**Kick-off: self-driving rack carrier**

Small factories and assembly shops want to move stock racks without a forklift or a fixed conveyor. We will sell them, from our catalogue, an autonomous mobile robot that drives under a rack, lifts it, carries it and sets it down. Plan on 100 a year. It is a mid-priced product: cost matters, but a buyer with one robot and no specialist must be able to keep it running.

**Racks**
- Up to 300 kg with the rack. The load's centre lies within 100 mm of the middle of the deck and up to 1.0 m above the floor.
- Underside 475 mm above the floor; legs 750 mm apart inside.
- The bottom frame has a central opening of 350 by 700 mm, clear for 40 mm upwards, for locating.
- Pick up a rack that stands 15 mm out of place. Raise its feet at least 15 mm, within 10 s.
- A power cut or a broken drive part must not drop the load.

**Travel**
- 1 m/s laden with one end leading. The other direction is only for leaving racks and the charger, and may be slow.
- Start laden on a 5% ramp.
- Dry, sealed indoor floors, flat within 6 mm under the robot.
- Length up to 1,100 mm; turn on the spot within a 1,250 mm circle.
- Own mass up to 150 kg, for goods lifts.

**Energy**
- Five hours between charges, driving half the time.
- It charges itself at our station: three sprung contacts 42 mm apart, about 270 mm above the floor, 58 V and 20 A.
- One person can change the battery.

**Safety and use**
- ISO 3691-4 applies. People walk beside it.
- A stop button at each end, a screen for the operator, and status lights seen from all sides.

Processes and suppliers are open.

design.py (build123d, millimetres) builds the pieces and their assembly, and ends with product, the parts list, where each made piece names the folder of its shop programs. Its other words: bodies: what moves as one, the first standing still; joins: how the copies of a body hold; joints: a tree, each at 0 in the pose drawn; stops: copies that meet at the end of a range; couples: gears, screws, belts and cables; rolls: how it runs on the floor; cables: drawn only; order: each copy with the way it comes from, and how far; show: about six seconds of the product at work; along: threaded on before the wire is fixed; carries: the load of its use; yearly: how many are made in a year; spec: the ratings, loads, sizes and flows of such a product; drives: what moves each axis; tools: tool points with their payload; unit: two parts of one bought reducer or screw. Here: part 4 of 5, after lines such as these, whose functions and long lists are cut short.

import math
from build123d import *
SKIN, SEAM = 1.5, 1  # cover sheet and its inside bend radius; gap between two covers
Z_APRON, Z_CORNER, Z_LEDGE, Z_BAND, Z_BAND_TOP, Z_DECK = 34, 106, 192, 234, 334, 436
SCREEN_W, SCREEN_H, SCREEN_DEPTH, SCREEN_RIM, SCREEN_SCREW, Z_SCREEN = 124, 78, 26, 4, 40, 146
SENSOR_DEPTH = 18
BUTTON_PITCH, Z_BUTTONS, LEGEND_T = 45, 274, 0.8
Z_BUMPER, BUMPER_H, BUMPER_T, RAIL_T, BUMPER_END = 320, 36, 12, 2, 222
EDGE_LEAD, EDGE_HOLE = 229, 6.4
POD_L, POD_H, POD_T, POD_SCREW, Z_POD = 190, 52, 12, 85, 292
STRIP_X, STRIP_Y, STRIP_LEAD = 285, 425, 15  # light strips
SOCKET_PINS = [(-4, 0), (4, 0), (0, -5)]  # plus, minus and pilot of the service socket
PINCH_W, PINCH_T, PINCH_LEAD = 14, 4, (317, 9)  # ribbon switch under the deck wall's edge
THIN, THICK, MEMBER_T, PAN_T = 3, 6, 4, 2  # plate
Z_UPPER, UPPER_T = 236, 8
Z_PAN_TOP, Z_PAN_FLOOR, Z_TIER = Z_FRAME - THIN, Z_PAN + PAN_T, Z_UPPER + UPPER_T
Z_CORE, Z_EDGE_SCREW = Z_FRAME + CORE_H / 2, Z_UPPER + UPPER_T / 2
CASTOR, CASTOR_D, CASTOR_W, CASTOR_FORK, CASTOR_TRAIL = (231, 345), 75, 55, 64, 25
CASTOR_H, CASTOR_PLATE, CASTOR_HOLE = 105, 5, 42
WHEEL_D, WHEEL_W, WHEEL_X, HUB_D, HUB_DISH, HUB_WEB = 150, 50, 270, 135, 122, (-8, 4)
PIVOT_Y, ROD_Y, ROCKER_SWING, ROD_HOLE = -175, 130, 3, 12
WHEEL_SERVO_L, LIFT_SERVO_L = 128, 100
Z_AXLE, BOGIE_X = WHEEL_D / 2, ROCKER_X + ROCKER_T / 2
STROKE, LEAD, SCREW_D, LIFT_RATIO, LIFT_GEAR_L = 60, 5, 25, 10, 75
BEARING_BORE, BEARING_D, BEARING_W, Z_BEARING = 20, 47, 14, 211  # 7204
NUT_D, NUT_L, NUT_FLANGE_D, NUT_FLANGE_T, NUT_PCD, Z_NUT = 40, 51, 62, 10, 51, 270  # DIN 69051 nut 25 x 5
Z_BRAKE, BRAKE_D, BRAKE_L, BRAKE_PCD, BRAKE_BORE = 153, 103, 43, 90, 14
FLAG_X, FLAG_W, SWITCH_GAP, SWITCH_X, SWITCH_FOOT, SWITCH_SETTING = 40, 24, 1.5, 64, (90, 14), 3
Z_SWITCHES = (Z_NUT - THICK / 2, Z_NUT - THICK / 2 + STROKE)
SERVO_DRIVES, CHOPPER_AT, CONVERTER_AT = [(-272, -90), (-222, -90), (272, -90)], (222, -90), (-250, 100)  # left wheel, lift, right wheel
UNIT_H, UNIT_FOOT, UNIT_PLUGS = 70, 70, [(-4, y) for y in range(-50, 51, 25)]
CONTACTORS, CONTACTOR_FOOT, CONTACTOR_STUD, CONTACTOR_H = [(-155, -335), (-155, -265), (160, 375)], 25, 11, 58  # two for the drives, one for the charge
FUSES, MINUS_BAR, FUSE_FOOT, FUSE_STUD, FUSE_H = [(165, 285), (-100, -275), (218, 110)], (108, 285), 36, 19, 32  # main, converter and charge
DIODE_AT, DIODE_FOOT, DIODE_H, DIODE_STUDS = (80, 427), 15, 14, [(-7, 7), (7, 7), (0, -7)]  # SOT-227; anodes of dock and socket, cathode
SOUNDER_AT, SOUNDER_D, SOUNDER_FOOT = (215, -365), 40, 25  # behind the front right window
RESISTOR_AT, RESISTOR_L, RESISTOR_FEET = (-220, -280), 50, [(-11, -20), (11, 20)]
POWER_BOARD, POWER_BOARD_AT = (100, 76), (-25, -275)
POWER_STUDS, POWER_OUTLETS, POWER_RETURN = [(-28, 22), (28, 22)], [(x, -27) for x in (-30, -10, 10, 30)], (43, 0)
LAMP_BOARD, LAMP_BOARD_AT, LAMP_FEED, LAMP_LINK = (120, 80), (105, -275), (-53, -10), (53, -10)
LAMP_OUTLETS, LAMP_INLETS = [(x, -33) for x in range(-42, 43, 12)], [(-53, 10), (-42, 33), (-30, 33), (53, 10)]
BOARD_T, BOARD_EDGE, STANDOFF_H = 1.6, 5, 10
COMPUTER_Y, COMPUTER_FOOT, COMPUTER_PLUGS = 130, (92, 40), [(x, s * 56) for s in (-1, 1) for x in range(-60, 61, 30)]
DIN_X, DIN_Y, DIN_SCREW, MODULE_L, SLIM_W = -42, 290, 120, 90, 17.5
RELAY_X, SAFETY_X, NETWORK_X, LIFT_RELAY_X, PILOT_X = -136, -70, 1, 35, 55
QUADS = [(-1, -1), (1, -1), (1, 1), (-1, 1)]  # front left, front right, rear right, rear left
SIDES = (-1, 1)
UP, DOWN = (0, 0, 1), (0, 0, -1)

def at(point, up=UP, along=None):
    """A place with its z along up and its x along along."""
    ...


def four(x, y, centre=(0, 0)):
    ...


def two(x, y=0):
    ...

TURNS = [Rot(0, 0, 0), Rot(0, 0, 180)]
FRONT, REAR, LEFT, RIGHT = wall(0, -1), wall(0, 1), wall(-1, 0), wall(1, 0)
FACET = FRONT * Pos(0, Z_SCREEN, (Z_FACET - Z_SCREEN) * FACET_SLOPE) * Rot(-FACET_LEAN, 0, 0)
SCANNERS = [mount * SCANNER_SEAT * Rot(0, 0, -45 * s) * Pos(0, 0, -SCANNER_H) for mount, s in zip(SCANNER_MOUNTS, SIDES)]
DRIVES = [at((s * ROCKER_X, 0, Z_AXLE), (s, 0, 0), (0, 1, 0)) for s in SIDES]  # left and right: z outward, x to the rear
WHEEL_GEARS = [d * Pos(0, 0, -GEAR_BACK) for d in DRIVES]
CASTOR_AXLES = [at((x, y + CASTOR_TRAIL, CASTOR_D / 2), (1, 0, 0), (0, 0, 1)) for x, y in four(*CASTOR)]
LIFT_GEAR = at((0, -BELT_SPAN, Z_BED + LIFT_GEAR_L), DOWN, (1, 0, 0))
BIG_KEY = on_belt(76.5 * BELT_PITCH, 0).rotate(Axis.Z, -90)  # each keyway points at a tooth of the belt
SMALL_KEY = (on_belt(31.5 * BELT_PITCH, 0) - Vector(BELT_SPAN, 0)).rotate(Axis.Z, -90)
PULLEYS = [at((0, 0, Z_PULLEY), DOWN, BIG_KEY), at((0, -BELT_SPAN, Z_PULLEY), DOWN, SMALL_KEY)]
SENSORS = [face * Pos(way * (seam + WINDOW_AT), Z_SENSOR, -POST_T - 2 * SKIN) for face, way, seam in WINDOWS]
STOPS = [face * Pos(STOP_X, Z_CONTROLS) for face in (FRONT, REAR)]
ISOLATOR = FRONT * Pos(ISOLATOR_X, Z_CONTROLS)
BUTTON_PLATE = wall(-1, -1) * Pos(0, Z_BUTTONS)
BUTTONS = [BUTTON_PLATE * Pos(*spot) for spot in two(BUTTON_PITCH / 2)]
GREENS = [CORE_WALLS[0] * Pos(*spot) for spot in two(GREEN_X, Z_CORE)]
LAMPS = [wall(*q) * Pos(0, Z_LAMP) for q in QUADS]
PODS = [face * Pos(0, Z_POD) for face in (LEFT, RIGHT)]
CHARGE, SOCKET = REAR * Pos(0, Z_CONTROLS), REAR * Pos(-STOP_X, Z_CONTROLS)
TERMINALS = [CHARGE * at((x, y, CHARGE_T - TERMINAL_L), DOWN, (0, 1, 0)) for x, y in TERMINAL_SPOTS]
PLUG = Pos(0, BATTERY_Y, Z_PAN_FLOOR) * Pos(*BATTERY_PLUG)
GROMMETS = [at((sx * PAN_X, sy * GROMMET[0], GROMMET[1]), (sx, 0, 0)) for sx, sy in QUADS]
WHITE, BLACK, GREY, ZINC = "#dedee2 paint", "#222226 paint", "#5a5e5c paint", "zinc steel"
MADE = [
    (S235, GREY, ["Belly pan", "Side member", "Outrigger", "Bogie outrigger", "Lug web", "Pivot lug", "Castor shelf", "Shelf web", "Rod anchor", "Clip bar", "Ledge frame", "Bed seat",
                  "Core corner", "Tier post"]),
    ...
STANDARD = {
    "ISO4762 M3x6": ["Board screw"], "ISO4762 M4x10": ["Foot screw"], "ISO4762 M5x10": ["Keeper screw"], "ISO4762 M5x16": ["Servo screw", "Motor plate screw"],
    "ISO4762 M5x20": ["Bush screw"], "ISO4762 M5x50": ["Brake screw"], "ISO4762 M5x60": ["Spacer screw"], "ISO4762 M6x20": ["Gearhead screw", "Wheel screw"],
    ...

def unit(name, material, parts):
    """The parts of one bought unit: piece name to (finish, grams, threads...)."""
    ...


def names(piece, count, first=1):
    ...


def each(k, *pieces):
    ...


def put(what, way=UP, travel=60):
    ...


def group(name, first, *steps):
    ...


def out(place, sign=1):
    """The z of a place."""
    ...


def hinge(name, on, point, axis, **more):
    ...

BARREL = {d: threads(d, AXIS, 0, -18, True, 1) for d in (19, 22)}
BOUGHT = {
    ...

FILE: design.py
    **unit("self-adhesive Wi-Fi antenna 2.4 and 5 GHz", "FR4", {"Antenna": ("black plastic", 7)}),
    **unit("lithium iron phosphate battery 51.2 V 30 Ah with fuse, protection board, thermistors, handles and keyed plug", "steel", {
        "Battery": ("#2458a8 plastic", 14000), "Battery plug": ("#606468 plastic", 60)}),
    **unit("keyed charging socket with pilot contact and dust cap, for a 22 mm hole, 60 V 30 A", "PA6", {"Charge socket": ("black plastic", 30, BARREL[22]), "Socket cap": ("black rubber", 3)}),
    **unit("servo drive 48 V, 15 A, 35 A peak, CANopen, 24 V logic supply, dual-channel STO, safe torque limit, stop and limit inputs, encoder and brake outputs", "aluminium", {"Servo drive": ("#30343a paint", 420)}),
    **unit("brake chopper for a 48 V bus, sets in at 60 V, with 4 ohm resistor, 900 W for 1 s", "aluminium", {"Brake chopper": ("aluminium", 350)}),
    **unit("DC converter 48 V to 24 V, 240 W, fused", "aluminium", {"Converter": ("aluminium", 480)}),
    **unit("DC contactor 100 V 50 A with mirror contact, coil 24 V", "PBT", {"Contactor": ("black plastic", 130)}),
    **unit("aluminium-clad resistor 22 ohm, 50 W", "aluminium", {"Precharge resistor": ("#c8a040 aluminium", 30)}),
    **unit("insulated bus bar with two studs, 100 A", "PBT", {"Minus bar": ("black plastic", 60)}),
    **unit("fuse holder with 50 A 80 V fuse", "PBT", {"Main fuse": ("black plastic", 70)}),
    **unit("fuse holder with 10 A 80 V fuse", "PBT", {"Converter fuse": ("black plastic", 70)}),
    **unit("fuse holder with 25 A 80 V fuse", "PBT", {"Charge fuse": ("black plastic", 70)}),
    **unit("dual Schottky diode module SOT-227, common cathode, insulated base, 100 V 2 x 60 A", "PBT", {"Charge diode": ("black plastic", 30)}),
    **unit("piezo sounder with flange, 90 dB, 24 V 0.5 W", "ABS", {"Sounder": ("black plastic", 20)}),
    **unit("fanless navigation computer with Wi-Fi and inertial unit, 24 V 35 W", "aluminium", {"Computer": ("#3a3e44 paint", 1200)}),
    **unit("mounting rail EN 60715 35 x 7.5, 264 long", "steel", {"Mounting rail": (ZINC, 85)}),
    **unit("dual-channel safety controller with speed and direction monitor for three encoders, rail clip, 24 V 5 W", "PC", {"Safety controller": ("#e8c020 plastic", 400)}),
    **unit("safety relay for two 24 V brakes, with rail clip", "PC", {"Brake relay": ("#e8c020 plastic", 150)}),
    **unit("safety relay for one 24 V brake, two inputs in series, with rail clip", "PC", {"Lift brake relay": ("#e8c020 plastic", 100)}),
    **unit("diode module, three fused inputs with a common cathode, 24 V 3 A, with rail clip", "PC", {"Pilot module": ("#606870 plastic", 50)}),
    **unit("Ethernet switch, 5 ports, with rail clip, 24 V 3 W", "PC", {"Ethernet switch": ("#606870 plastic", 180)}),
}
for part, own_material in (("Castor wheel", "PA6"), ("Lift gearhead case", "aluminium"), ("Screen glass", "glass"), ("Sensor lamp", "PC"), ("Scanner window", "PC"),
                           ("Brake seal", "rubber NBR"), ("Battery plug", "PC"), ("Socket cap", "rubber EPDM")):
    BOUGHT[part]["material"] = own_material

HANDS, CORNERS = ("left", "right"), ("front left", "front right", "rear right", "rear left")
CORNER_WALLS = ["Left corner wall-1", "Right corner wall-1", "Left corner wall-2", "Right corner wall-2"]
CORNER_TOPS = names("Corner top", 2) + names("Scanner top", 2)
BAND_CORNERS = each(1, "Button corner", "Sensor corner", "Rear right corner", "Rear left corner")
MEMBERS = [f"Side member-{1 + (sx > 0)}" for sx, _ in QUADS]
FACES, INWARD = ([out(face, sign) for face in (FRONT, REAR, LEFT, RIGHT)] for sign in (1, -1))

BODIES = {"frame": ["Belly pan-1"]}
JOINTS = [
    {"name": "lift", "type": "slide", "on": "frame", "moves": "deck", "at": [0, 0, Z_NUT], "axis": list(UP), "range": [0, STROKE]},
    hinge("ball screw", "frame", (0, 0, Z_BEARING), UP),
    hinge("lift pulley", "frame", PULLEYS[1].position, UP),
    hinge("lift rotor", "frame", LIFT_GEAR.position, UP),
]
BODIES["deck"] = [*each(1, "Carrier sheet", "Ball nut", "Switch flag", "Nut holder", "Nut pad", "Hub plate", "Deck rim", "Top plate"), *names("Nut screw", 6), *names("Holder screw", 4),
                  *names("Long tube", 2), *names("Cross tube", 4), *names("Gusset", 10), *names("Deck nut", 22),
                  *names("Post pad", 4), *names("Guide post", 4), *names("Stop washer", 4), *names("Post screw", 8), *names("Deck wall", 2), *names("Border strip", 2), *names("Deck screw", 22),
                  *names("Locating block", 8), *names("Block sleeve", 16), *names("Block screw", 16), *names("Block nut", 16)]
BODIES["ball screw"] = [*each(1, "Ball screw", "Bearing nut", "Screw pulley", "Pulley key", "Set screw", "Brake rotor", "Brake key"), *names("Bearing inner ring", 2)]
BODIES["lift pulley"] = ["Lift gearhead shaft-1", "Motor pulley-1", "Pulley key-2", "Set screw-2"]
BODIES["lift rotor"] = ["Lift servo shaft-1", "Lift gearhead input-1"]
for k, (hand, s) in enumerate(zip(HANDS, SIDES), 1):
    BODIES[f"{hand} rocker"] = [*each(k, "Rocker", "Wheel gearhead case", "Wheel servo case", "Bogie shelf", "Castor plate"), *names("Pivot bush", 2, 2 * k - 1),
        *names("Gearhead screw", 4, 4 * k - 3), *names("Servo screw", 4, 4 * k - 3), *names("Nose screw", 3, 3 * k - 2), *names("Bogie castor screw", 4, 4 * k - 3)]
    BODIES[f"{hand} wheel"] = [*each(k, "Wheel hub", "Tyre", "Wheel gearhead flange"), *names("Wheel screw", 6, 6 * k - 5)]
    BODIES[f"{hand} rotor"] = each(k, "Wheel servo shaft", "Wheel gearhead input")
    JOINTS += [hinge(f"{hand} rocker", "frame", (s * BOGIE_X, PIVOT_Y, Z_AXLE), (1, 0, 0), range=[-ROCKER_SWING, ROCKER_SWING], holds_by="load"),
               hinge(f"{hand} wheel", f"{hand} rocker", (s * WHEEL_X, 0, Z_AXLE), (1, 0, 0)),
               hinge(f"{hand} rotor", f"{hand} rocker", WHEEL_GEARS[k - 1].position, (1, 0, 0))]
for k, (corner, spot, carrier) in enumerate(zip(CORNERS, four(*CASTOR), ("left rocker", "right rocker", "frame", "frame")), 1):
    BODIES[f"{corner} swivel"] = each(k, "Castor fork", "Castor axle", "Castor nut")
    JOINTS.append(hinge(f"{corner} swivel", carrier, (*spot, CASTOR_H - 12), UP))
    for n, twin in enumerate("ab"):
        BODIES[f"{corner} roller {twin}"] = [f"Castor wheel-{2 * k - 1 + n}"]
        JOINTS.append(hinge(f"{corner} roller {twin}", f"{corner} swivel", CASTOR_AXLES[k - 1].position, (1, 0, 0)))

CLINCHED = {
    "Belly pan-1": names("Pan nut", 4), "Ledge frame-1": names("Ledge nut", 14) + names("Tab nut", 8),
    "Carrier sheet-1": names("Deck nut", 22),
    **{f"Core corner-{k}": [f"Core nut-{n}" for n in pair] for k, pair in enumerate(((1, 6), (2, 7), (3, 8), (4, 5)), 1)},
}
# Every screw that has no lock nut goes in with medium-strength thread locker, but for those in plastic.
JOINS = [
    # MIG fillets in the frame and the lift frame, TIG seams in the covers and the aluminium
    *[[member, plate, "weld"] for member in names("Side member", 2) for plate in ("Belly pan-1", "Ledge frame-1")],
    *[[f"{piece}-{k}", f"Side member-{k}", "weld"] for k in (1, 2) for piece in ("Outrigger", "Bogie outrigger", "Lug web", "Castor shelf", "Shelf web", "Rod anchor")],
    *[[f"{piece}-{k}", f"Castor shelf-{k}", "weld"] for k in (1, 2) for piece in ("Outrigger", "Shelf web")],
    *[[f"{piece}-{k}", "Ledge frame-1", "weld"] for k in (1, 2) for piece in ("Outrigger", "Bogie outrigger", "Lug web", "Shelf web", "Bed seat")],
    *[[f"{piece}-{k}", "Ledge frame-1", "weld"] for k in (1, 2, 3, 4) for piece in ("Pivot lug", "Core corner", "Tier post")],
    *[[f"Pivot lug-{k}", f"{piece}-{(k + 1) // 2}", "weld"] for k in (1, 2, 3, 4) for piece in ("Bogie outrigger", "Lug web")],
    *[[f"Rod anchor-{k}", f"Outrigger-{k}", "weld"] for k in (1, 2)],
    *[["Clip bar-1", member, "weld"] for member in names("Side member", 2)],
    *[[gusset, other, "weld"] for n, gusset in enumerate(names("Gusset", 10)) for other in (f"Long tube-{1 + n // 5}", "Carrier sheet-1")],
    *[[cross, other, "weld"] for cross in names("Cross tube", 4) for other in (*names("Long tube", 2), "Carrier sheet-1")],
    *[[cross, "Hub plate-1", "weld"] for cross in names("Cross tube", 2, 2)],
    *[[f"Post pad-{k}", tube, "weld"] for k, (sx, sy) in enumerate(QUADS, 1) for tube in (f"Long tube-{1 + (sx > 0)}", f"Cross tube-{2 + (sy > 0)}")],
    *[["Carrier sheet-1", tube, "weld"] for tube in names("Long tube", 2)],
    *[[f"{half}-{k}", plate, "weld"] for half, plate in (("Deck wall", "Deck rim-1"), ("Finger guard", "Top ring-1"), ("Apron cheek", "Apron-1")) for k in (1, 2)],
    ["Deck wall-1", "Deck wall-2", "weld"],
    *[[cover, top, "weld"] for cover, top in zip(CORNER_WALLS, CORNER_TOPS)],
    *[[f"Tyre-{k}", f"Wheel hub-{k}", "overmould"] for k in (1, 2)],
    *[[f"Pivot bush-{k}", f"Rocker-{(k + 1) // 2}", "press"] for k in (1, 2, 3, 4)],
    *[[f"Stop ring-{k + n}", f"Stop rod-{k}", "press"] for k in (1, 2) for n in (0, 2)],
    *[[f"Bed dowel-{k}", f"Bed seat-{k}", "press"] for k in (1, 2)],
    *[[clinched, sheet, "press"] for sheet, nuts in CLINCHED.items() for clinched in nuts],
    *[[f"Wheel gearhead input-{k}", f"Wheel servo shaft-{k}", "clamp"] for k in (1, 2)],
    ["Lift gearhead input-1", "Lift servo shaft-1", "clamp"],
    *[[f"Rest pad-{k}", f"Guide bush-{k}", "glue"] for k in (1, 2, 3, 4)],
    *[[f"Safety edge-{k}", f"Bumper rail-{k}", "glue"] for k in (1, 2)],  # reclosable tape: the edge peels off for the rail's screws
    *[[f"Pinch strip-{k}", "Top ring-1", "glue"] for k in (1, 2)],
    *[[f"Clamp pad-{k}", f"Battery clamp-{k}", "glue"] for k in (1, 2)],
    *[[f"Antenna-{k}", f"Antenna cover-{k}", "glue"] for k in (1, 2)],
    *[[light, "Upper plate-1", "glue"] for light in names("End light strip", 2) + names("Side light strip", 2)],
    *[[f"{clip}-{k}", f"{seat}-{k}", "snap"] for clip, seat in (("Circlip", "Pivot pin"), ("Lead grommet", "Bumper rail")) for k in (1, 2)],
    *[[f"Grommet-{k}", member, "snap"] for k, member in enumerate(MEMBERS, 1)],
    ["Legend plate-1", "Front panel-1", "glue"],
    *[[module, "Mounting rail-1", "clamp"] for module in each(1, "Brake relay", "Safety controller", "Ethernet switch", "Lift brake relay", "Pilot module")],  # their sprung feet snap on
]


def castor_copies(k):
    return [*each(k, "Castor plate", "Castor fork", "Castor axle", "Castor nut"), *names("Castor wheel", 2, 2 * k - 1)]


def bogie_steps(k):
    """A bogie, built on the bench, raised between its lugs and pinned from outside."""
    outward, inward = out(DRIVES[k - 1]), out(DRIVES[k - 1], -1)
    return [
        group(f"wheel {k}", f"Wheel hub-{k}", {"put": [f"Tyre-{k}"], "in_place": "poured"}),
        group(f"stop rod {k}", f"Stop rod-{k}", put(f"Rod nut-{k}"), *[put(part, DOWN, 100) for part in each(k, "Rod lock nut", "Rod washer", "Stop ring")]),
        group(f"bogie {k}", f"Rocker-{k}", put(f"Pivot bush-{2 * k - 1}", inward, 20), put(f"Pivot bush-{2 * k}", outward, 20),
              put(each(k, "Wheel gearhead case", "Wheel gearhead input", "Wheel gearhead flange"), inward, 70), put(names("Gearhead screw", 4, 4 * k - 3), inward, 45),
              put(each(k, "Wheel servo case", "Wheel servo shaft"), inward, 40), put(names("Servo screw", 4, 4 * k - 3), inward, 140),
              put(f"Bogie shelf-{k}", DOWN), put(names("Nose screw", 3, 3 * k - 2), UP, 45), put(castor_copies(k), DOWN), put(names("Bogie castor screw", 4, 4 * k - 3), DOWN, 30),
              put(f"@stop rod {k}", UP, 100), *[put(part, DOWN, 30) for part in each(k + 2, "Stop ring", "Rod washer", "Rod lock nut")],
              put(f"@wheel {k}", outward, 40), put(names("Wheel screw", 6, 6 * k - 5), outward, 45)),
        put(f"@bogie {k}", DOWN, 200), put(f"Pivot pin-{k}", outward, 70), put(f"Keeper screw-{k}", outward, 20), put(f"Circlip-{k}", inward, 10), put(f"Rod nut-{k + 2}", UP, 20),
    ]


def button_steps(parts, nut_copy, place):
    return [put(parts, out(place), 45), put(nut_copy, out(place, -1), 45)]


ORDER = [
    group("pan", "Belly pan-1", put(CLINCHED["Belly pan-1"], DOWN, 10)),
    group("ledge", "Ledge frame-1", put(names("Ledge nut", 14), DOWN, 10), *[put(names("Tab nut", 2, 2 * n + 1), INWARD[n], 10) for n in range(4)]),
    *[group(f"core corner {k}", f"Core corner-{k}", put(CLINCHED[f"Core corner-{k}"][0], (0, -sy, 0), 10), put(CLINCHED[f"Core corner-{k}"][1], (-sx, 0, 0), 10))
      for k, (sx, sy) in enumerate(QUADS, 1)],
    group("frame", "@pan", put("Side member-1", (-1, 0, 0)), put("Side member-2", (1, 0, 0)), put("Clip bar-1"),
          *[put(each(k, piece), (s, 0, 0)) for piece in ("Outrigger", "Castor shelf", "Shelf web", "Bogie outrigger", "Lug web") for k, s in enumerate(SIDES, 1)],
          put(names("Pivot lug", 4), UP, 140), put(names("Rod anchor", 2)), put("@ledge", UP, 100), *[put(f"@core corner {k}") for k in (1, 2, 3, 4)],
          put(names("Tier post", 4) + names("Bed seat", 2))),
    {"put": ["@frame"]},
    put(names("Bed dowel", 2), UP, 20), *[put(f"Grommet-{k}", out(place), 15) for k, place in enumerate(GROMMETS, 1)],
    *[step for k in (1, 2) for step in (put(castor_copies(k + 2), DOWN, 80), put(names("Castor screw", 4, 4 * k - 3), DOWN, 30), put(names("Shelf nut", 4, 4 * k - 3), UP, 20))],
    put(names("Cable clip", 4), (0, -1, 0), 15), put(names("Clip screw", 4), (0, -1, 0), 15),
    *bogie_steps(1), *bogie_steps(2),
    *[group(f"clamp {k}", f"Battery clamp-{k}", put(f"Clamp pad-{k}", DOWN, 10)) for k in (1, 2)],
    put("@clamp 1", UP, 160), put(names("Clamp screw", 2), UP, 20), put(["Battery-1", "Battery plug-1"], (0, 1, 0), 400),
    put("@clamp 2", (0, 1, 0), 80), put(names("Clamp screw", 2, 3), UP, 20),
    group("screw unit", ["Ball screw-1", "Ball nut-1"], put("Nut holder-1", UP, 120), put("Switch flag-1", DOWN, 160), put(names("Nut screw", 6), DOWN, 30), put("Bearing cap-1", DOWN, 130),
          *[put(each(k, "Bearing outer ring", "Bearing inner ring"), DOWN, 120) for k in (2, 1)], put("Bearing nut-1", DOWN, 90), put("Screw housing-1", DOWN, 120)),
    group("lift motor", "Motor plate-1", put(each(1, "Lift gearhead case", "Lift gearhead input", "Lift gearhead shaft")), put(names("Motor plate screw", 4), DOWN, 30),
          put("Pulley key-2", list(SMALL_KEY.normalized()), 10), put("Motor pulley-1", DOWN, 35), put("Set screw-2", list(SMALL_KEY.normalized()), 15)),
    group("lift unit", "Lift bed-1", put("@screw unit", UP, 100), put(names("Housing screw", 4), UP, 50),
          put(["Pulley key-1", "Brake key-1"], list(BIG_KEY.normalized()), 10), put("Screw pulley-1", DOWN, 70), put("Set screw-1", list(BIG_KEY.normalized()), 15),
          put("@lift motor", DOWN, 200), put(names("Tension washer", 4), UP, 20), put(names("Tension screw", 4), UP, 40),
          {"put": ["Belt-1"], "in_place": "wound"},  # endless: it goes over the flanges while the motor is slid in
          put(each(1, "Lift servo case", "Lift servo shaft")), put(names("Servo screw", 4, 9), UP, 110),
          put(names("Brake spacer", 4), DOWN), put("Brake plate-1", DOWN, 40), put(names("Spacer screw", 4), DOWN, 70), put(each(1, "Brake body", "Brake rotor", "Brake seal"), DOWN, 40),
          put(names("Brake screw", 3), DOWN), put(names("Guide bush", 4)), put(names("Bush screw", 16), UP, 140), put(names("Rest pad", 4))),
    put("@lift unit", UP, 150), put(names("Bed screw", 6), UP, 30),
    group("core front", "Core front-1", *button_steps(each(1, "Start button body", "Start button cap"), "Panel nut-3", GREENS[0]),
        *button_steps(each(1, "Release button body", "Release button cap"), "Panel nut-4", GREENS[1])),
    *[step for n, panel in enumerate(("@core front", "Core rear-1", "Core side-1", "Core side-2")) for step in (put(panel, FACES[n], 110), put(names("Core screw", 2, 2 * n + 1), FACES[n], 15))],
    *[step for k, (cover, q) in enumerate(zip(CORNER_WALLS, QUADS), 1) for step in (
        group(f"corner {k}", cover, put(CORNER_TOPS[k - 1]), put(f"Marker lamp-{k}", out(LAMPS[k - 1]), 20), put(names("Lamp screw", 2, 2 * k - 1), out(LAMPS[k - 1], -1), 15)),
        put(f"@corner {k}", (*q, 0), 100))],
    group("apron", "Apron-1", put(names("Apron cheek", 2), UP, 110), put("Screen gasket-1", out(FACET), 10), put(["Screen case-1", "Screen glass-1"], out(FACET), 40),
          put("Screen clamp-1", out(FACET, -1), 40), put(names("Screen screw", 2), out(FACET, -1), 15)),
    *[step for n, cover in enumerate(("@apron", "Rear cover-1", "Skirt-1", "Skirt-2")) for step in (put(cover, FACES[n], 100), put(names("Cover screw", 2, 2 * n + 1), FACES[n], 15))],
    put(names("Ledge screw", 14), UP, 15),
    *[group(f"sensor {k}", f"Sensor plate-{k}", put(each(k, "Distance sensor", "Sensor lamp"), out(place, -1), 20), put(names("Sensor screw", 2, 2 * k - 1), out(place), 15))
      for k, place in enumerate(SENSORS, 1)],
    group("end switches", "Switch bracket-1", put(names("End switch", 2), (1, 0, 0)), put(names("Switch nut", 2), (-1, 0, 0), 35), put(names("Switch nut", 2, 3), (1, 0, 0), 35)),
    group("rail", "Mounting rail-1", put("Safety controller-1", (-1, 0, 0), 160), put("Brake relay-1", (-1, 0, 0), 70),
          *[put(module, (1, 0, 0), 120) for module in each(1, "Ethernet switch", "Lift brake relay", "Pilot module")]),
    *[group(f"scanner {k}", f"Scanner bracket-{k}", put(each(k, "Scanner body", "Scanner window"), out(place, -1), 70), put(names("Scanner screw", 4, 4 * k - 3), out(place), 20))
      for k, place in enumerate(SCANNERS, 1)],
    group("upper tier", "Upper plate-1", put(names("Band post", 8)), put(names("Band post screw", 8), DOWN, 25),
          *[step for k, place in enumerate(SENSORS, 1) for step in (put(f"@sensor {k}", UP, 100), put(f"Sensor plate screw-{k}", out(place, -1), 15))],
          *[put(f"@scanner {k}", UP, 110) for k in (1, 2)], put(names("End light strip", 2) + names("Side light strip", 2), DOWN, 20),
          put("@rail"), put([*names("Servo drive", 3), *names("Contactor", 3), *names("Standoff", 8),
                             *each(1, "Computer", "Brake chopper", "Converter", "Main fuse", "Converter fuse", "Charge fuse", "Charge diode", "Sounder", "Minus bar", "Precharge resistor")]),
          put(names("Foot screw", 34) + names("Foot screw", 6, 37), UP, 90), put(["Distribution board-1", "Lamp board-1"]), put(names("Board screw", 8))),
    put("@upper tier", UP, 220), put(names("Tier screw", 4), UP, 30), put("@end switches", UP, 130), put(names("Foot screw", 2, 35), UP, 20),
    group("front panel", "Front panel-1", put("Legend plate-1", FACES[0], 10), *button_steps("Isolator knob-1", "Isolator block-1", FRONT),
          *button_steps(each(1, "Stop button body", "Stop button head"), "Panel nut-1", FRONT)),
    group("charge port", "Charge block-1", put(names("Charge contact", 3), FACES[1], 20), put(names("Contact screw", 3) + names("Terminal screw", 3), FACES[1], 35),
          *[put(parts, FACES[0], 30) for parts in (names("Contact washer", 3), names("Contact nut", 3))]),
    group("rear panel", "Rear panel-1", *button_steps(each(2, "Stop button body", "Stop button head"), "Panel nut-2", REAR), *button_steps(each(1, "Charge socket", "Socket cap"), "Panel nut-5", REAR),
          put("@charge port", FACES[1], 30), put(names("Charge block screw", 2), FACES[1], 25), put(names("Charge nut", 2), FACES[0], 15),
          *[put(parts, FACES[0], 30) for parts in (names("Terminal sleeve", 3), names("Terminal lug", 3), names("Contact washer", 3, 4), names("Contact nut", 3, 4))]),
    *[step for k in (1, 2) for step in (
        group(f"antenna {k}", f"Antenna cover-{k}", put(f"Antenna-{k}", out(PODS[k - 1], -1), 20)),
        group(f"side panel {k}", f"Side panel-{k}", put(f"@antenna {k}", FACES[k + 1], 20), put(names("Antenna screw", 2, 2 * k - 1), out(PODS[k - 1], -1), 15)))],
    group("button corner", "Button corner-1", put("Button plate-1", out(BUTTON_PLATE), 10),
          *[step for k in (1, 2) for step in button_steps(each(k, "Steel button body", "Steel button cap"), f"Button nut-{k}", BUTTON_PLATE)]),
    *[put(cover, (*q, 0), 80) for cover, q in zip(("@button corner", *BAND_CORNERS[1:]), QUADS)],
    *[step for n, panel in enumerate(("@front panel", "@rear panel", "@side panel 1", "@side panel 2")) for step in (
        put(panel, FACES[n], 80), put(names("Panel screw", 2, 2 * n + 1) + (names("Panel screw", 2, 2 * n + 9) if n < 2 else []), FACES[n], 15))],
    *[step for k, s in ((1, 1), (2, -1)) for step in (
        put(f"Bumper rail-{k}", (0, s, 0), 260), put(names("Rail screw", 2, 6 * k - 5), (0, s, 0), 15), put(names("Rail screw", 2, 6 * k - 3), (-s, 0, 0), 15),
        put(names("Rail screw", 2, 6 * k - 1), (s, 0, 0), 15),
        put(f"Lead grommet-{k}", (-s, 0, 0), 12), put(f"Safety edge-{k}", (0, s, 0), 260))],
    group("guard", "Top ring-1", put("Finger guard-1"), put("Finger guard-2")), put("@guard", UP, 60), put(names("Ring screw", 8), UP, 80), put(names("Pinch strip", 2), UP, 80),
    group("carrier", "Carrier sheet-1", put(CLINCHED["Carrier sheet-1"], DOWN, 10)),
    group("lift frame", "Long tube-1", put(names("Cross tube", 4), (1, 0, 0)), put("Long tube-2", (1, 0, 0)), put(["Hub plate-1", *names("Post pad", 4)], DOWN),
          put("@carrier"), put(names("Gusset", 10), DOWN)),
    group("carriage", "@lift frame", put(names("Guide post", 4), DOWN, 50), put(names("Post screw", 4, 5))),
    put("Nut pad-1"), put("@carriage", UP, 280), put(names("Holder screw", 4), UP, 90), put(names("Stop washer", 4), DOWN, 100), put(names("Post screw", 4), DOWN, 100),
    group("deck shell", "Deck rim-1", put("Deck wall-1", DOWN), put("Deck wall-2", DOWN)), put("@deck shell", UP, 110),
    group("deck top", "Top plate-1", put(names("Locating block", 8)), put(names("Block sleeve", 16), UP, 35), put(names("Block screw", 16), UP, 45), put(names("Block nut", 16), DOWN, 15)),
    put("@deck top", UP, 30), put(names("Border strip", 2), UP, 20), put(names("Deck screw", 22), UP, 15),
]


# ================================================================ harness
def lead(d, finish, start, end, *corners, on="frame"):
    """A cable from one terminal to another, bent round each corner at 3.3 diameters. on: the body that carries its end."""
    way = [start.position, *map(Vector, corners), end.position]
    runs = [(b - a).normalized() for a, b in zip(way, way[1:])]
    through = [(way[0], runs[0])]
    for corner, before, after in zip(way[1:], runs, runs[1:]):
        reach = 3.3 * d * math.tan(math.radians(before.get_angle(after)) / 2)
        through += [(corner - before * reach, before), (corner + after * reach, after)]
    through = through + [(way[-1], runs[-1])] if on == "frame" else through[:-1] + [(way[-1], runs[-1])]
    return {"d": d, "finish": finish, "through": [[on if p is way[-1] else "frame", [round(v, 2) for v in p], [round(v, 3) for v in run]] for p, run in through]}


def terminals(place, spots, z, way=UP):
    """Places with their z along the cable that leaves there."""
    return [place * at((x, y, z), way) for x, y in spots]


FORE, AFT, PORT, STARBOARD = (0, -1, 0), (0, 1, 0), (-1, 0, 0), (1, 0, 0)
RED, DARK, ORANGE, GREEN, SLATE, YELLOW = (f"{colour} rubber" for colour in ("red", "black", "orange", "green", "grey", "yellow"))
BATTERY_PLUS, BATTERY_DATA, BATTERY_MINUS = (PLUG * at((0, 35, z), AFT) for z in (12, 0, -12))
FUSE, CONVERTER_FUSE, CHARGE_FUSE, MINUS = (terminals(Pos(*spot, Z_TIER), [(0, s * FUSE_STUD) for s in SIDES], FUSE_H) for spot in (*FUSES, MINUS_BAR))
ISOLATOR_POLES, CHARGE_POLES = (terminals(ISOLATOR, two(11, y), -SKIN - 58, DOWN) for y in (0, 14))
DOCK_ANODE, SOCKET_ANODE, CATHODE = terminals(Pos(*DIODE_AT, Z_TIER), DIODE_STUDS, DIODE_H)
STUDS = [terminals(Pos(*spot, Z_TIER), [(0, s * CONTACTOR_STUD) for s in SIDES], CONTACTOR_H) for spot in CONTACTORS]
COILS = [at((x, y - 20, Z_TIER + 30), FORE) for x, y in CONTACTORS]
RESISTOR_TAGS = [Pos(*RESISTOR_AT, Z_TIER) * at((0, s * (RESISTOR_L / 2 + 5), 9)) for s in SIDES]
AMPS = [terminals(Pos(*spot, Z_TIER), UNIT_PLUGS, UNIT_H + 8) for spot in SERVO_DRIVES]  # supplies, motor, encoder, bus, stop and limits
CONVERTER, CHOPPER = (terminals(Pos(*spot, Z_TIER), UNIT_PLUGS, UNIT_H + 8) for spot in (CONVERTER_AT, CHOPPER_AT))  # the supply first
BOARD_STUDS, BOARD_OUTLETS, (BOARD_RETURN,) = (terminals(Pos(*POWER_BOARD_AT, Z_TIER + STANDOFF_H), spots, BOARD_T) for spots in (POWER_STUDS, POWER_OUTLETS, [POWER_RETURN]))
MOTORS = [(WHEEL_GEARS[0], WHEEL_SERVO_L), (LIFT_GEAR, LIFT_SERVO_L), (WHEEL_GEARS[1], WHEEL_SERVO_L)]
WINDINGS, ENCODERS = ([place * at((-40, 0, z - length), PORT) for place, length in MOTORS] for z in (38, 11))
BRAKE_COIL = at((-BRAKE_D / 2, 0, Z_BRAKE - 30), PORT)
CHARGE_PLUS, CHARGE_PILOT, CHARGE_MINUS = (place * at((18.25, 0, 2.8), STARBOARD) for place in TERMINALS)
SOCKET_PLUS, SOCKET_MINUS, SOCKET_PILOT = terminals(SOCKET, SOCKET_PINS, -34, DOWN)
OUTLETS, INLETS, (FEED, LINK) = (terminals(Pos(*LAMP_BOARD_AT, Z_TIER + STANDOFF_H), spots, BOARD_T) for spots in (LAMP_OUTLETS, LAMP_INLETS, (LAMP_FEED, LAMP_LINK)))
PC = [at((x, COMPUTER_Y + y + math.copysign(3, y), Z_TIER + 21), (0, y, 0)) for x, y in COMPUTER_PLUGS]
SAFETY = [at((SAFETY_X + x, DIN_Y + s * MODULE_L / 2, Z_TIER + z), (0, s, 0)) for s in SIDES for z in (56, 32) for x in range(-36, 37, 12)]
SAFETY += [Pos(0, 0, -12) * terminal for terminal in SAFETY[:7]]  # a third row at the front
RELAY = [at((RELAY_X + x, DIN_Y - MODULE_L / 2, Z_TIER + z), FORE) for z in (56, 32) for x in (-10, 0, 10)]
LIFT_RELAY, PILOTS = ([at((x, DIN_Y + s * MODULE_L / 2, Z_TIER + z), (0, s, 0)) for s in SIDES for z in (56, 32)] for x in (LIFT_RELAY_X, PILOT_X))
NETWORK = [at((NETWORK_X + x, DIN_Y + s * MODULE_L / 2, Z_TIER + 40), (0, s, 0)) for s in SIDES for x in (-14, 0, 14)]
SCANNER_PLUGS = [terminals(place, two(5, -48), 30, FORE) for place in SCANNERS]
SENSOR_LEADS = [place * at((0, 5, -SENSOR_DEPTH), DOWN) for place in SENSORS]
SOUNDER_LEAD = at((SOUNDER_AT[0], SOUNDER_AT[1] + SOUNDER_D / 2, Z_TIER + 12), AFT)
STOP_LEADS, GREEN_LEADS, BUTTON_LEADS = ([place * at((0, 0, z - 34), DOWN) for place in places] for places, z in ((STOPS, 0), (GREENS, 0), (BUTTONS, LEGEND_T)))
EDGE_LEADS = [turn * RIGHT * at((EDGE_LEAD, Z_BUMPER, RAIL_T + 3), DOWN) for turn in TURNS]
PINCH_LEADS = [turn * at((*PINCH_LEAD, Z_BAND_TOP + THIN), DOWN) for turn in TURNS]
SWITCH_LEADS = [at((FLAG_X + SWITCH_GAP + 52, 0, z), STARBOARD) for z in Z_SWITCHES]
LAMP_LEADS = [place * at((0, 0, -5), DOWN) for place in LAMPS]
STRIP_LEADS = [turn * at(point, way) for point, way in (((0, 5 - STRIP_Y, Z_UPPER - 2), AFT), ((5 - STRIP_X, 0, Z_UPPER - 2), STARBOARD)) for turn in TURNS]
ANTENNA_LEADS = [place * at((0, 0, POD_T - 4.5), DOWN) for place in PODS]
SCREEN_PLUG = FACET * at((0, 25, -SCREEN_DEPTH - 5), DOWN)


def beside(terminal, y=0, z=0):
    """A further pin of the same plug."""
    return Pos(0, y, z) * terminal


def lug(stud, side):
    """A further lead on the same stud, which leaves sideways."""
    return stud * at((side * 4.5, 0, -3), (side, 0, 0))


# Rails:
#   51.2 V, 50 A: battery plug, main fuse, isolator, two contactors in series, distribution board; from there 20 A to each wheel drive and to the brake chopper, 10 A to the lift drive.
#     The first contactor closes 0.5 s before the second and charges the bus through 22 ohm (2.3 A); the safety controller reads both mirror contacts before each start.
#   51.2 V, 5 A: from the isolator's side of the first contactor through a 10 A fuse to the converter.
#   58 V, 20 A: dock contacts or service socket, a diode each (12 W into the upper plate), third contactor, the isolator's second pole, 25 A fuse, main fuse.
#     The diodes keep contacts and socket dead from the battery and from each other. Only the safety controller feeds that contactor's coil, and only while a pilot is live.
#     It opens it when the computer ends the charge or a stop button is pressed, reads the mirror contact, and then allows travel off the dock. The socket's pilot bars all travel.
#   24 V, 2 A: the pilot of the dock or of the service charger. The pilot module passes both on as signals, and joins them by diodes to the controller's supply, so a flat battery still charges.
#   24 V, 10 A, minus common with the battery: converter to computer and screen (1.7 A), safety controller with scanners, distance sensors, sounder and coils (1.9 A), Ethernet switch (0.2 A),
#     lamp board (1 A), the drives' logic and encoders (0.9 A) and both brake relays (1.7 A): 7.4 A. No stop takes it away, so bus, odometry and deck height last.
# Each servo drive feeds its motor (orange), reads its encoder (green) and passes it on to the safety controller.
# The brake relay feeds the wheels' brakes, through two cores of the motor cable which leave it at the drive. The lift's brake has its own relay, which needs both the controller's output
#   and the lift drive's brake output: it is open only while the deck moves, and sets at once if that drive trips.
# The stop circuit is yellow. The safety controller has a lead to each drive (stop request, two STO channels, torque limit; for the lift its limits too), to both relays and to the contactors.
#   Scanner, distance sensor or bumper: the drives ramp down at 1 m/s2 with the contactors closed, then STO and brakes hold; if the speed doesn't fall they come at once.
#     It goes on when the field is clear. The fields are sized for 0.8 m/s2, which the tyres give down a 5% ramp with the load at its worst place.
#   Stop button: the same ramp, then all contactors open too; the lit green button resets it. The chopper takes the 300 J of a laden stop if the battery can't.
#   The controller picks the fields by the wheels' speeds and by the two end switches: unless the lower one reports the deck down, they take in a rack's outline.
#   The scanners see both sides and the rear, and that end leads at up to 1.18 m/s, gaining 0.5 m/s2. Six distance sensors see under the scan plane: two at each end, whose fields meet
#     160 ahead of the covers and reach the floor at 205, and one in each side, where the screen end's corners swing out. Each stops the robot through a single input of the controller;
#     the safety-rated guards are the scanners, the bumpers and the limits on speed and torque.
#   Screen end first it allows 0.1 m/s, and in a turn on the spot 0.3 m/s at the corners. The sounder starts 2 s before either and goes on with it; the drives are then held to 250 N
#     together over the running drag, and a wheel that stalls stops them. With the deck down that is 9 N m each; with it up, 27 N m for the first 250 of travel, while the laden castors
#     swing round, and 13 N m from there. A pressed bumper bars only travel towards it.
#   The deck's wall closes to 6 above the top ring, the last 20 at 3 mm/s, which the controller watches on the lift's encoder. A finger there presses the ribbon switch: the controller then
#     allows the upward direction only, and the deck rises again; 0.2 of further travel down brings STO and the lift's brake.
#   The release button is hold-to-run and only an input of the controller. That frees the wheels' brakes, with the drives in STO, if the robot stood still and both stop buttons are out;
#     they come on again when the button is let go, at a stop button, at a new touch of a bumper, or over 0.3 m/s. With a flat battery the service charger gives the 24 V for it.
# The lamp board switches the marker lamps and light strips, and reads the two steel buttons and the warning outputs of the side distance sensors.
# Leads that run together are tied into looms on the upper plate; the ties are not drawn
CABLES = [
    # battery, main fuse, isolator, both drive contactors with the precharge resistor, distribution board, and back
    lead(6.5, RED, BATTERY_PLUS, FUSE[1], (100, 404, 132), (100, 404, 176), (100, 312, 176), (100, 312, 228), (144, 312, 228), (144, 356, 228), (100, 356, 228), (100, 356, 308),
         (100, 304, 308), (165, 304, 308)),
    lead(6.5, RED, FUSE[0], ISOLATOR_POLES[1], (165, 266, 312), (112, 266, 312), (56, 210, 312), (56, -360, 312), (56, -360, 356), (-107, -360, 356), (-107, -360, 269)),
    lead(6.5, RED, ISOLATOR_POLES[0], STUDS[0][0], (-129, -346, 269), (-84, -346, 269), (-84, -346, 328), (-155, -346, 328)),
    lead(6.5, RED, STUDS[0][1], STUDS[1][0], (-155, -324, 328), (-155, -276, 328)),
    lead(6.5, RED, STUDS[1][1], BOARD_STUDS[0], (-155, -254, 328), (-155, -208, 328), (-53, -208, 328), (-53, -253, 328)),
    lead(3, RED, lug(STUDS[1][0], -1), RESISTOR_TAGS[0], (-180, -276, 299), (-180, -310, 299), (-220, -310, 299)),
    lead(3, RED, lug(STUDS[1][1], -1), RESISTOR_TAGS[1], (-180, -254, 299), (-180, -276, 299), (-220, -276, 299), (-220, -250, 299)),
    lead(6.5, DARK, BOARD_STUDS[1], MINUS[0], (3, -253, 304), (56, -253, 304), (56, 214, 304), (108, 266, 304)),
    lead(6.5, DARK, BATTERY_MINUS, MINUS[1], (100, 412, 108), (100, 412, 182), (100, 364, 182), (100, 364, 252), (56, 364, 252), (56, 408, 252), (108, 408, 252), (108, 348, 252),
         (108, 348, 300), (108, 304, 300)),
    # dock contacts and service socket, their diodes, charge contactor, the isolator's second pole and charge fuse; both returns; both pilots
    lead(5, RED, CHARGE_PLUS, DOCK_ANODE, (42, 450.2, 324), (73, 434, 324)),
    lead(5, RED, SOCKET_PLUS, SOCKET_ANODE, (119, 400, 269), (119, 400, 308), (87, 434, 308)),
    lead(5, RED, CATHODE, STUDS[2][1], (80, 420, 320), (80, 386, 320), (160, 386, 320)),

    lead(5, RED, STUDS[2][0], CHARGE_POLES[0], (160, 364, 332), (-129, 364, 332), (-129, -340, 332), (-129, -340, 283)),
    lead(5, RED, CHARGE_POLES[1], CHARGE_FUSE[0], (-107, -380, 283), (-107, -380, 328), (218, -380, 328), (218, 91, 328)),
    lead(6.5, RED, CHARGE_FUSE[1], beside(lug(FUSE[0], 1), z=1), (218, 129, 320), (218, 266, 320), (218, 266, 274)),
    lead(5, DARK, CHARGE_MINUS, lug(MINUS[1], -1), (-42, 450.2, 328), (0, 450.2, 328), (0, 304, 328), (72, 304, 328), (72, 304, 273)),
    lead(5, DARK, SOCKET_MINUS, lug(MINUS[0], -1), (111, 356, 269), (111, 356, 312), (76, 356, 312), (76, 356, 273), (76, 266, 273)),
    lead(5, SLATE, CHARGE_PILOT, PILOTS[2], (0, 450.2, 316), (55, 396, 316), (55, 364, 300)),
    lead(3, SLATE, SOCKET_PILOT, PILOTS[3], (115, 360, 264), (115, 360, 300), (55, 360, 300), (55, 360, 276)),
    # supply of the drives, the chopper and the converter
    lead(6, DARK, BOARD_OUTLETS[0], beside(AMPS[0][0], y=-6), (-55, -302, 288), (-276, -302, 288), (-276, -302, 344), (-276, -146, 344)),
    lead(6, DARK, BOARD_OUTLETS[1], beside(AMPS[1][0], y=-6), (-35, -302, 344), (-140, -302, 344), (-140, -146, 344), (-226, -146, 344)),
    lead(6, DARK, BOARD_OUTLETS[2], beside(AMPS[2][0], y=-6), (-15, -302, 312), (48, -302, 312), (48, -146, 312), (48, -146, 356), (268, -146, 356)),
    lead(6, DARK, BOARD_OUTLETS[3], CHOPPER[0], (5, -302, 304), (64, -302, 304), (64, -140, 304), (64, -140, 348), (218, -140, 348)),
    lead(5, RED, lug(STUDS[0][0], 1), CONVERTER_FUSE[0], (-100, -346, 299), (-100, -294, 299)),
    lead(3, RED, CONVERTER_FUSE[1], beside(CONVERTER[0], y=-6), (-100, -256, 336), (-292, -256, 336), (-292, 44, 336), (-254, 44, 336)),
    lead(3, DARK, BOARD_RETURN, beside(CONVERTER[0], y=6), (18, -275, 280), (18, -224, 280), (18, -224, 248), (-200, -224, 248), (-200, 56, 248), (-224, 56, 248), (-224, 56, 340),
         (-254, 56, 340)),
    # motors, encoders and brakes
    lead(6, ORANGE, beside(AMPS[0][1], y=-5), WINDINGS[0], (-276, -120, 352), (-276, -164, 352), (-96, -164, 352), (-96, -117, 352), (-96, -117, 75), on="left rocker"),
    lead(6, ORANGE, AMPS[1][1], WINDINGS[1], (-226, -115, 344), (-160, -115, 344), (-160, -115, 296), (-160, -180, 296), (-160, -180, 336.5), (-72, -180, 336.5), (-72, -133.6, 336.5)),
    lead(6, ORANGE, beside(AMPS[2][1], y=-5), WINDINGS[2], (268, -120, 344), (200, -120, 344), (200, -76, 344), (200, -76, 252), (200, -117, 252), (96, -117, 252), (96, -117, 75),
         on="right rocker"),
    lead(6, GREEN, beside(AMPS[0][2], y=-6), ENCODERS[0], (-276, -96, 348), (-276, -52, 348), (-69, -52, 348), (-69, -117, 348), (-69, -117, 75), on="left rocker"),
    lead(6, GREEN, AMPS[1][2], ENCODERS[1], (-226, -90, 352), (-226, -133.6, 352), (-172, -133.6, 352), (-172, -133.6, 308), (-82, -133.6, 308), (-82, -133.6, 363.5)),
    lead(6, GREEN, beside(AMPS[2][2], y=-6), ENCODERS[2], (268, -96, 348), (268, -52, 348), (69, -52, 348), (69, -117, 348), (69, -117, 75), on="right rocker"),
    lead(4, DARK, RELAY[0], beside(AMPS[0][1], y=6), (-146, 168, 300), (-146, 168, 356), (-224, 168, 356), (-224, -56, 356), (-276, -56, 356), (-276, -109, 356)),
    lead(4, DARK, LIFT_RELAY[3], BRAKE_COIL, (35, 360, 276), (35, 360, 196), (-104, 360, 196), (-104, 0, 196), (-68, 0, 196), (-68, 0, 123)),
    lead(4, DARK, RELAY[5], beside(AMPS[2][1], y=6), (-126, 184, 276), (-126, 184, 344), (-52, 184, 344), (-52, -48, 344), (296, -48, 344), (296, -109, 344), (268, -109, 344)),
    # 24 V
    lead(5, DARK, beside(CONVERTER[1], y=-6), FEED, (-254, 69, 344), (-220, 69, 344), (-220, -48, 344), (-76, -48, 344), (-76, -48, 296), (52, -48, 296), (52, -285, 296)),
    lead(4, DARK, beside(CONVERTER[1], y=6), beside(AMPS[0][0], y=6), (-254, 81, 340), (-292, 81, 340), (-292, -76, 340), (-248, -76, 340), (-248, -134, 340), (-276, -134, 340)),
    lead(4, DARK, beside(CONVERTER[2], y=-6), beside(AMPS[1][0], y=6), (-254, 94, 344), (-296, 94, 344), (-296, -96, 344), (-226, -96, 344), (-226, -134, 344)),
    lead(4, DARK, beside(CONVERTER[2], y=6), beside(AMPS[2][0], y=6), (-254, 106, 340), (-224, 106, 340), (-224, 76, 340), (-260, 76, 340), (-260, -64, 340), (144, -64, 340),
         (144, -134, 340), (268, -134, 340)),
    lead(5, DARK, beside(CONVERTER[3], y=-6), PC[0], (-254, 119, 348), (-254, 32, 348), (-254, 32, 265), (-60, 32, 265)),
    lead(4, DARK, beside(CONVERTER[3], y=6), NETWORK[0], (-254, 131, 340), (-254, 164, 340), (-148, 164, 340), (-148, 164, 284), (-148, 192, 284), (-13, 192, 284)),
    lead(4, DARK, beside(CONVERTER[4], y=-6), PILOTS[1], (-254, 144, 336), (55, 144, 336), (55, 224, 336), (55, 224, 276)),
    lead(4, DARK, PILOTS[0], SAFETY[7], (55, 228, 300), (55, 228, 332), (-106, 228, 332), (-106, 228, 276)),
    lead(4, DARK, beside(CONVERTER[4], y=6), RELAY[3], (-254, 156, 340), (-146, 156, 340), (-146, 156, 276)),
    lead(4, DARK, RELAY[4], LIFT_RELAY[1], (-136, 204, 276), (35, 204, 276)),
    # bus, network, screen and antennas
    lead(4, SLATE, PC[4], beside(AMPS[2][3], y=-6), (60, 28, 265), (196, 28, 265), (196, -71, 265), (196, -71, 340), (268, -71, 340)),
    lead(4, SLATE, beside(AMPS[2][3], y=6), beside(AMPS[1][3], y=6), (268, -59, 340), (-226, -59, 340)),
    lead(4, SLATE, beside(AMPS[1][3], y=-6), beside(AMPS[0][3], y=-6), (-226, -71, 340), (-276, -71, 340)),
    lead(4, SLATE, BATTERY_DATA, PC[8], (100, 396, 120), (140, 396, 120), (140, 348, 120), (140, 348, 184), (68, 348, 184), (68, 348, 265), (68, 224, 265), (30, 224, 265)),
    lead(4, SLATE, PC[3], LINK, (30, 52, 265), (30, 52, 296), (60, 52, 296), (60, -285, 296), (158, -285, 296)),
    lead(5, SLATE, PC[1], SCREEN_PLUG, (-30, 52, 265), (-30, 52, 224), (56, 52, 224), (56, -192, 224), (0, -192, 224), (0, -192, 154), (0, -392, 154)),
    lead(4, SLATE, PC[7], NETWORK[2], (0, 228, 265), (-28, 228, 265), (-28, 228, 312), (15, 228, 312), (15, 228, 284)),
    lead(4, SLATE, SAFETY[27], NETWORK[3], (-34, 352, 276), (16, 352, 276), (16, 352, 248), (-13, 352, 248), (-13, 352, 284)),
    lead(4, SLATE, SCANNER_PLUGS[0][0], NETWORK[4], (-225, 349, 258), (-104, 349, 258), (-104, 380, 258), (-104, 380, 228), (1, 380, 228), (1, 380, 284)),
    lead(4, SLATE, SCANNER_PLUGS[1][1], NETWORK[5], (225, 349, 258), (152, 349, 258), (152, 349, 312), (15, 349, 312), (15, 376, 312), (15, 376, 284)),
    lead(2, DARK, ANTENNA_LEADS[0], PC[5], (-224, 0, 292), (-224, 36, 292), (-224, 36, 265), (-88, 36, 265), (-88, 200, 265), (-60, 200, 265)),
    lead(2, DARK, ANTENNA_LEADS[1], PC[9], (244, 0, 292), (244, 0, 248), (244, 220, 248), (60, 220, 248), (60, 220, 265)),
    # stop circuit: drives, encoders, brake relays, end switches and contactors
    lead(4, YELLOW, AMPS[0][4], SAFETY[0], (-276, -40, 348), (-248, -40, 348), (-248, 224, 348), (-106, 224, 348), (-106, 224, 300)),
    lead(4, YELLOW, beside(AMPS[1][4], y=7), SAFETY[1], (-226, -33, 352), (-226, 228, 352), (-94, 228, 352), (-94, 228, 300)),
    lead(4, YELLOW, AMPS[2][4], SAFETY[5], (268, -40, 340), (268, 4, 340), (268, 4, 248), (268, 224, 248), (-46, 224, 248), (-46, 224, 300)),
    lead(4, GREEN, beside(AMPS[0][2], y=6), SAFETY[2], (-276, -84, 344), (-196, -84, 344), (-196, -84, 248), (-196, 224, 248), (-82, 224, 248), (-82, 224, 300)),
    lead(4, GREEN, beside(AMPS[2][2], y=6), SAFETY[4], (268, -84, 340), (268, -52, 340), (-58, -52, 340), (-58, 192, 340), (-58, 192, 300)),
    lead(4, YELLOW, RELAY[2], SAFETY[3], (-126, 220, 300), (-70, 220, 300)),
    lead(4, GREEN, beside(AMPS[1][2], y=7), SAFETY[28], (-226, -83, 344), (-226, 140, 344), (-106, 140, 344), (-106, 140, 288)),
    lead(3, YELLOW, LIFT_RELAY[2], SAFETY[25], (35, 364, 300), (35, 364, 276), (-58, 364, 276)),
    lead(3, YELLOW, beside(AMPS[1][4], y=-7), LIFT_RELAY[0], (-226, -47, 336), (-226, 136, 336), (35, 136, 336), (35, 136, 300)),
    lead(3, YELLOW, SWITCH_LEADS[0], SAFETY[33], (104, 0, 267), (104, 0, 312), (104, 188, 312), (104, 188, 288), (-46, 188, 288)),
    lead(3, YELLOW, SWITCH_LEADS[1], SAFETY[32], (104, 0, 327), (104, 188, 327), (-58, 188, 327), (-58, 188, 288)),
    lead(3, YELLOW, COILS[0], SAFETY[8], (-155, -368, 274), (-116, -368, 274), (-116, -224, 274), (-116, -224, 248), (-116, 220, 248), (-94, 220, 248), (-94, 220, 276)),
    lead(3, YELLOW, COILS[1], SAFETY[9], (-155, -300, 274), (-155, -300, 252), (-200, -300, 252), (-200, 228, 252), (-82, 228, 252), (-82, 228, 276)),
    lead(3, YELLOW, COILS[2], SAFETY[19], (160, 340, 274), (136, 340, 274), (136, 388, 274), (136, 388, 300), (-46, 388, 300)),
    # stop circuit: buttons, scanners, bumpers, ribbon switches, distance sensors and sounder
    lead(4, YELLOW, STOP_LEADS[0], SAFETY[6], (115, -408, 269), (115, -408, 304), (115, -108, 304), (115, -108, 248), (115, 216, 248), (-34, 216, 248), (-34, 216, 300)),
    lead(4, YELLOW, STOP_LEADS[1], SAFETY[16], (-115, 360, 269), (-115, 360, 300), (-82, 360, 300)),
    lead(3, YELLOW, GREEN_LEADS[0], SAFETY[10], (-93, -340, Z_CORE), (-93, -340, 252), (-120, -340, 252), (-120, 216, 252), (-70, 216, 252), (-70, 216, 276)),
    lead(3, YELLOW, GREEN_LEADS[1], SAFETY[30], (93, -344, Z_CORE), (93, -344, 288), (93, 192, 288), (-82, 192, 288)),
    lead(4, YELLOW, SCANNER_PLUGS[0][1], SAFETY[14], (-217, 356, 258), (-106, 356, 258), (-106, 356, 300)),
    lead(4, YELLOW, SCANNER_PLUGS[1][0], SAFETY[20], (217, 356, 258), (180, 356, 258), (180, 356, 300), (144, 356, 300), (144, 384, 300), (-34, 384, 300)),
    lead(3, YELLOW, EDGE_LEADS[0], SAFETY[17], (308, 229, 320), (308, 229, 248), (124, 229, 248), (124, 392, 248), (124, 392, 300), (-70, 392, 300)),
    lead(3, YELLOW, EDGE_LEADS[1], SAFETY[21], (-308, -229, 320), (-308, -229, 248), (-308, 180, 248), (-200, 180, 248), (-200, 348, 248), (-106, 348, 248), (-106, 348, 276)),
    lead(2.5, YELLOW, PINCH_LEADS[0], SAFETY[18], (317, 9, 300), (76, 9, 300), (76, 348, 300), (-58, 348, 300)),
    lead(2.5, YELLOW, PINCH_LEADS[1], SAFETY[15], (-317, -9, 252), (-204, -9, 252), (-204, 312, 252), (-156, 312, 252), (-156, 356, 252), (-94, 356, 252), (-94, 356, 300)),
    lead(3, YELLOW, SENSOR_LEADS[0], SAFETY[11], (-208, -220, 271), (-112, -220, 271), (-112, -220, 248), (-112, 204, 248), (-58, 204, 248), (-58, 204, 276)),
    lead(3, YELLOW, SENSOR_LEADS[1], SAFETY[12], (208, -408, 271), (120, -408, 271), (120, -408, 304), (120, -108, 304), (120, -108, 252), (120, 228, 252), (-46, 228, 252),
         (-46, 228, 276)),
    lead(3, YELLOW, beside(SENSOR_LEADS[2], z=6), SAFETY[29], (-200, -301, 277), (-200, 136, 277), (-200, 136, 312), (-94, 136, 312), (-94, 136, 288)),
    lead(3, YELLOW, beside(SENSOR_LEADS[3], z=6), SAFETY[34], (244, -301, 277), (244, -301, 312), (244, 196, 312), (244, 196, 288), (-34, 196, 288)),
    lead(3, YELLOW, SENSOR_LEADS[4], SAFETY[26], (208, 404, 271), (208, 404, 300), (-46, 404, 300), (-46, 404, 276)),
    lead(3, YELLOW, SENSOR_LEADS[5], SAFETY[22], (-208, 404, 271), (-208, 404, 248), (-94, 404, 248), (-94, 404, 276)),
    lead(3, YELLOW, SOUNDER_LEAD, SAFETY[13], (215, -304, 256), (215, -304, 300), (96, -304, 300), (96, -304, 276), (96, 196, 276), (-34, 196, 276)),
    # steel buttons, and the warning outputs of the side distance sensors
    lead(3, SLATE, SENSOR_LEADS[2], INLETS[0], (-204, -301, 271), (-204, -240, 271), (52, -240, 271), (52, -265, 271)),
    lead(3, SLATE, BUTTON_LEADS[0], INLETS[1], (-278, -381, 274), (-278, -308, 274), (-278, -308, 248), (-212, -308, 248), (-212, -308, 292), (63, -308, 292), (63, -242, 292)),
    lead(3, SLATE, BUTTON_LEADS[1], INLETS[2], (-246, -413, 274), (-246, -396, 274), (-246, -396, 248), (-246, -312, 248), (-212, -312, 248), (-212, -312, 288), (75, -312, 288),
         (75, -242, 288)),
    lead(3, SLATE, SENSOR_LEADS[3], INLETS[3], (180, -301, 271), (180, -265, 271), (158, -265, 271)),
    # marker lamps and light strips
    lead(3, DARK, LAMP_LEADS[3], OUTLETS[0], (-270, 405, 164), (-108, 405, 164), (-108, 384, 164), (-108, 384, 188), (-108, -352, 188), (-108, -352, 284), (-108, -308, 284),
         (63, -308, 284)),
    lead(3, DARK, LAMP_LEADS[0], OUTLETS[1], (-270, -405, 164), (-108, -405, 164), (-108, -372, 164), (-108, -372, 240), (75, -372, 240), (75, -372, 280), (75, -308, 280)),
    lead(3, DARK, LAMP_LEADS[1], OUTLETS[6], (270, -405, 164), (108, -405, 164), (108, -372, 164), (108, -372, 300), (108, -308, 300), (135, -308, 300)),
    lead(3, DARK, LAMP_LEADS[2], OUTLETS[7], (270, 405, 164), (108, 405, 164), (108, 344, 164), (108, 344, 232), (108, -220, 232), (147, -220, 232), (147, -220, 280), (147, -308, 280)),
    lead(2.5, DARK, STRIP_LEADS[0], OUTLETS[3], (0, -409, 234), (0, -409, 296), (0, -308, 296), (99, -308, 296)),
    lead(2.5, DARK, STRIP_LEADS[1], OUTLETS[4], (0, 409, 234), (0, 409, 264), (84, 409, 264), (84, 200, 264), (111, 200, 264), (111, -108, 264), (111, -108, 300), (111, -308, 300)),
    lead(2.5, DARK, STRIP_LEADS[2], OUTLETS[2], (-269, 0, 234), (-269, 0, 255.6), (-200, 0, 255.6), (-200, -228, 255.6), (48, -228, 255.6), (48, -228, 292), (68, -228, 292),
         (68, -308, 292), (87, -308, 292)),
    lead(2.5, DARK, STRIP_LEADS[3], OUTLETS[5], (269, 0, 234), (269, 0, 280), (244, 0, 280), (244, -156, 280), (123, -156, 280), (123, -308, 280)),
]

product = {
    "name": "Mobile robot with lifting deck",
    "yearly": 100,
    "pieces": {
        **{piece: {"folder": piece.lower().replace(" ", "_"), "material": material, "finish": finish} for material, finish, pieces in MADE for piece in pieces},
        **{piece: {"bought": size, **({"finish": "stainless steel"} if size.startswith("ISO7380") else {})} for size, pieces in STANDARD.items() for piece in pieces},
        **BOUGHT,
    },
    "bodies": BODIES,
    "joins": JOINS,
    "joints": JOINTS,
    "stops": [
        # the end switches answer about 5 before the lift's stops, and the drive creeps from there
        {"joint": "lift", "at": 0, "between": ["Post pad-1", "Rest pad-1"]},
        {"joint": "lift", "at": STROKE, "between": ["Stop washer-1", "Guide bush-1"]},
        *[{"joint": f"{hand} rocker", "at": s * ROCKER_SWING, "between": [f"Rocker-{k}", f"Stop ring-{k + 1 - s}"]} for k, hand in enumerate(HANDS, 1) for s in SIDES],
    ],
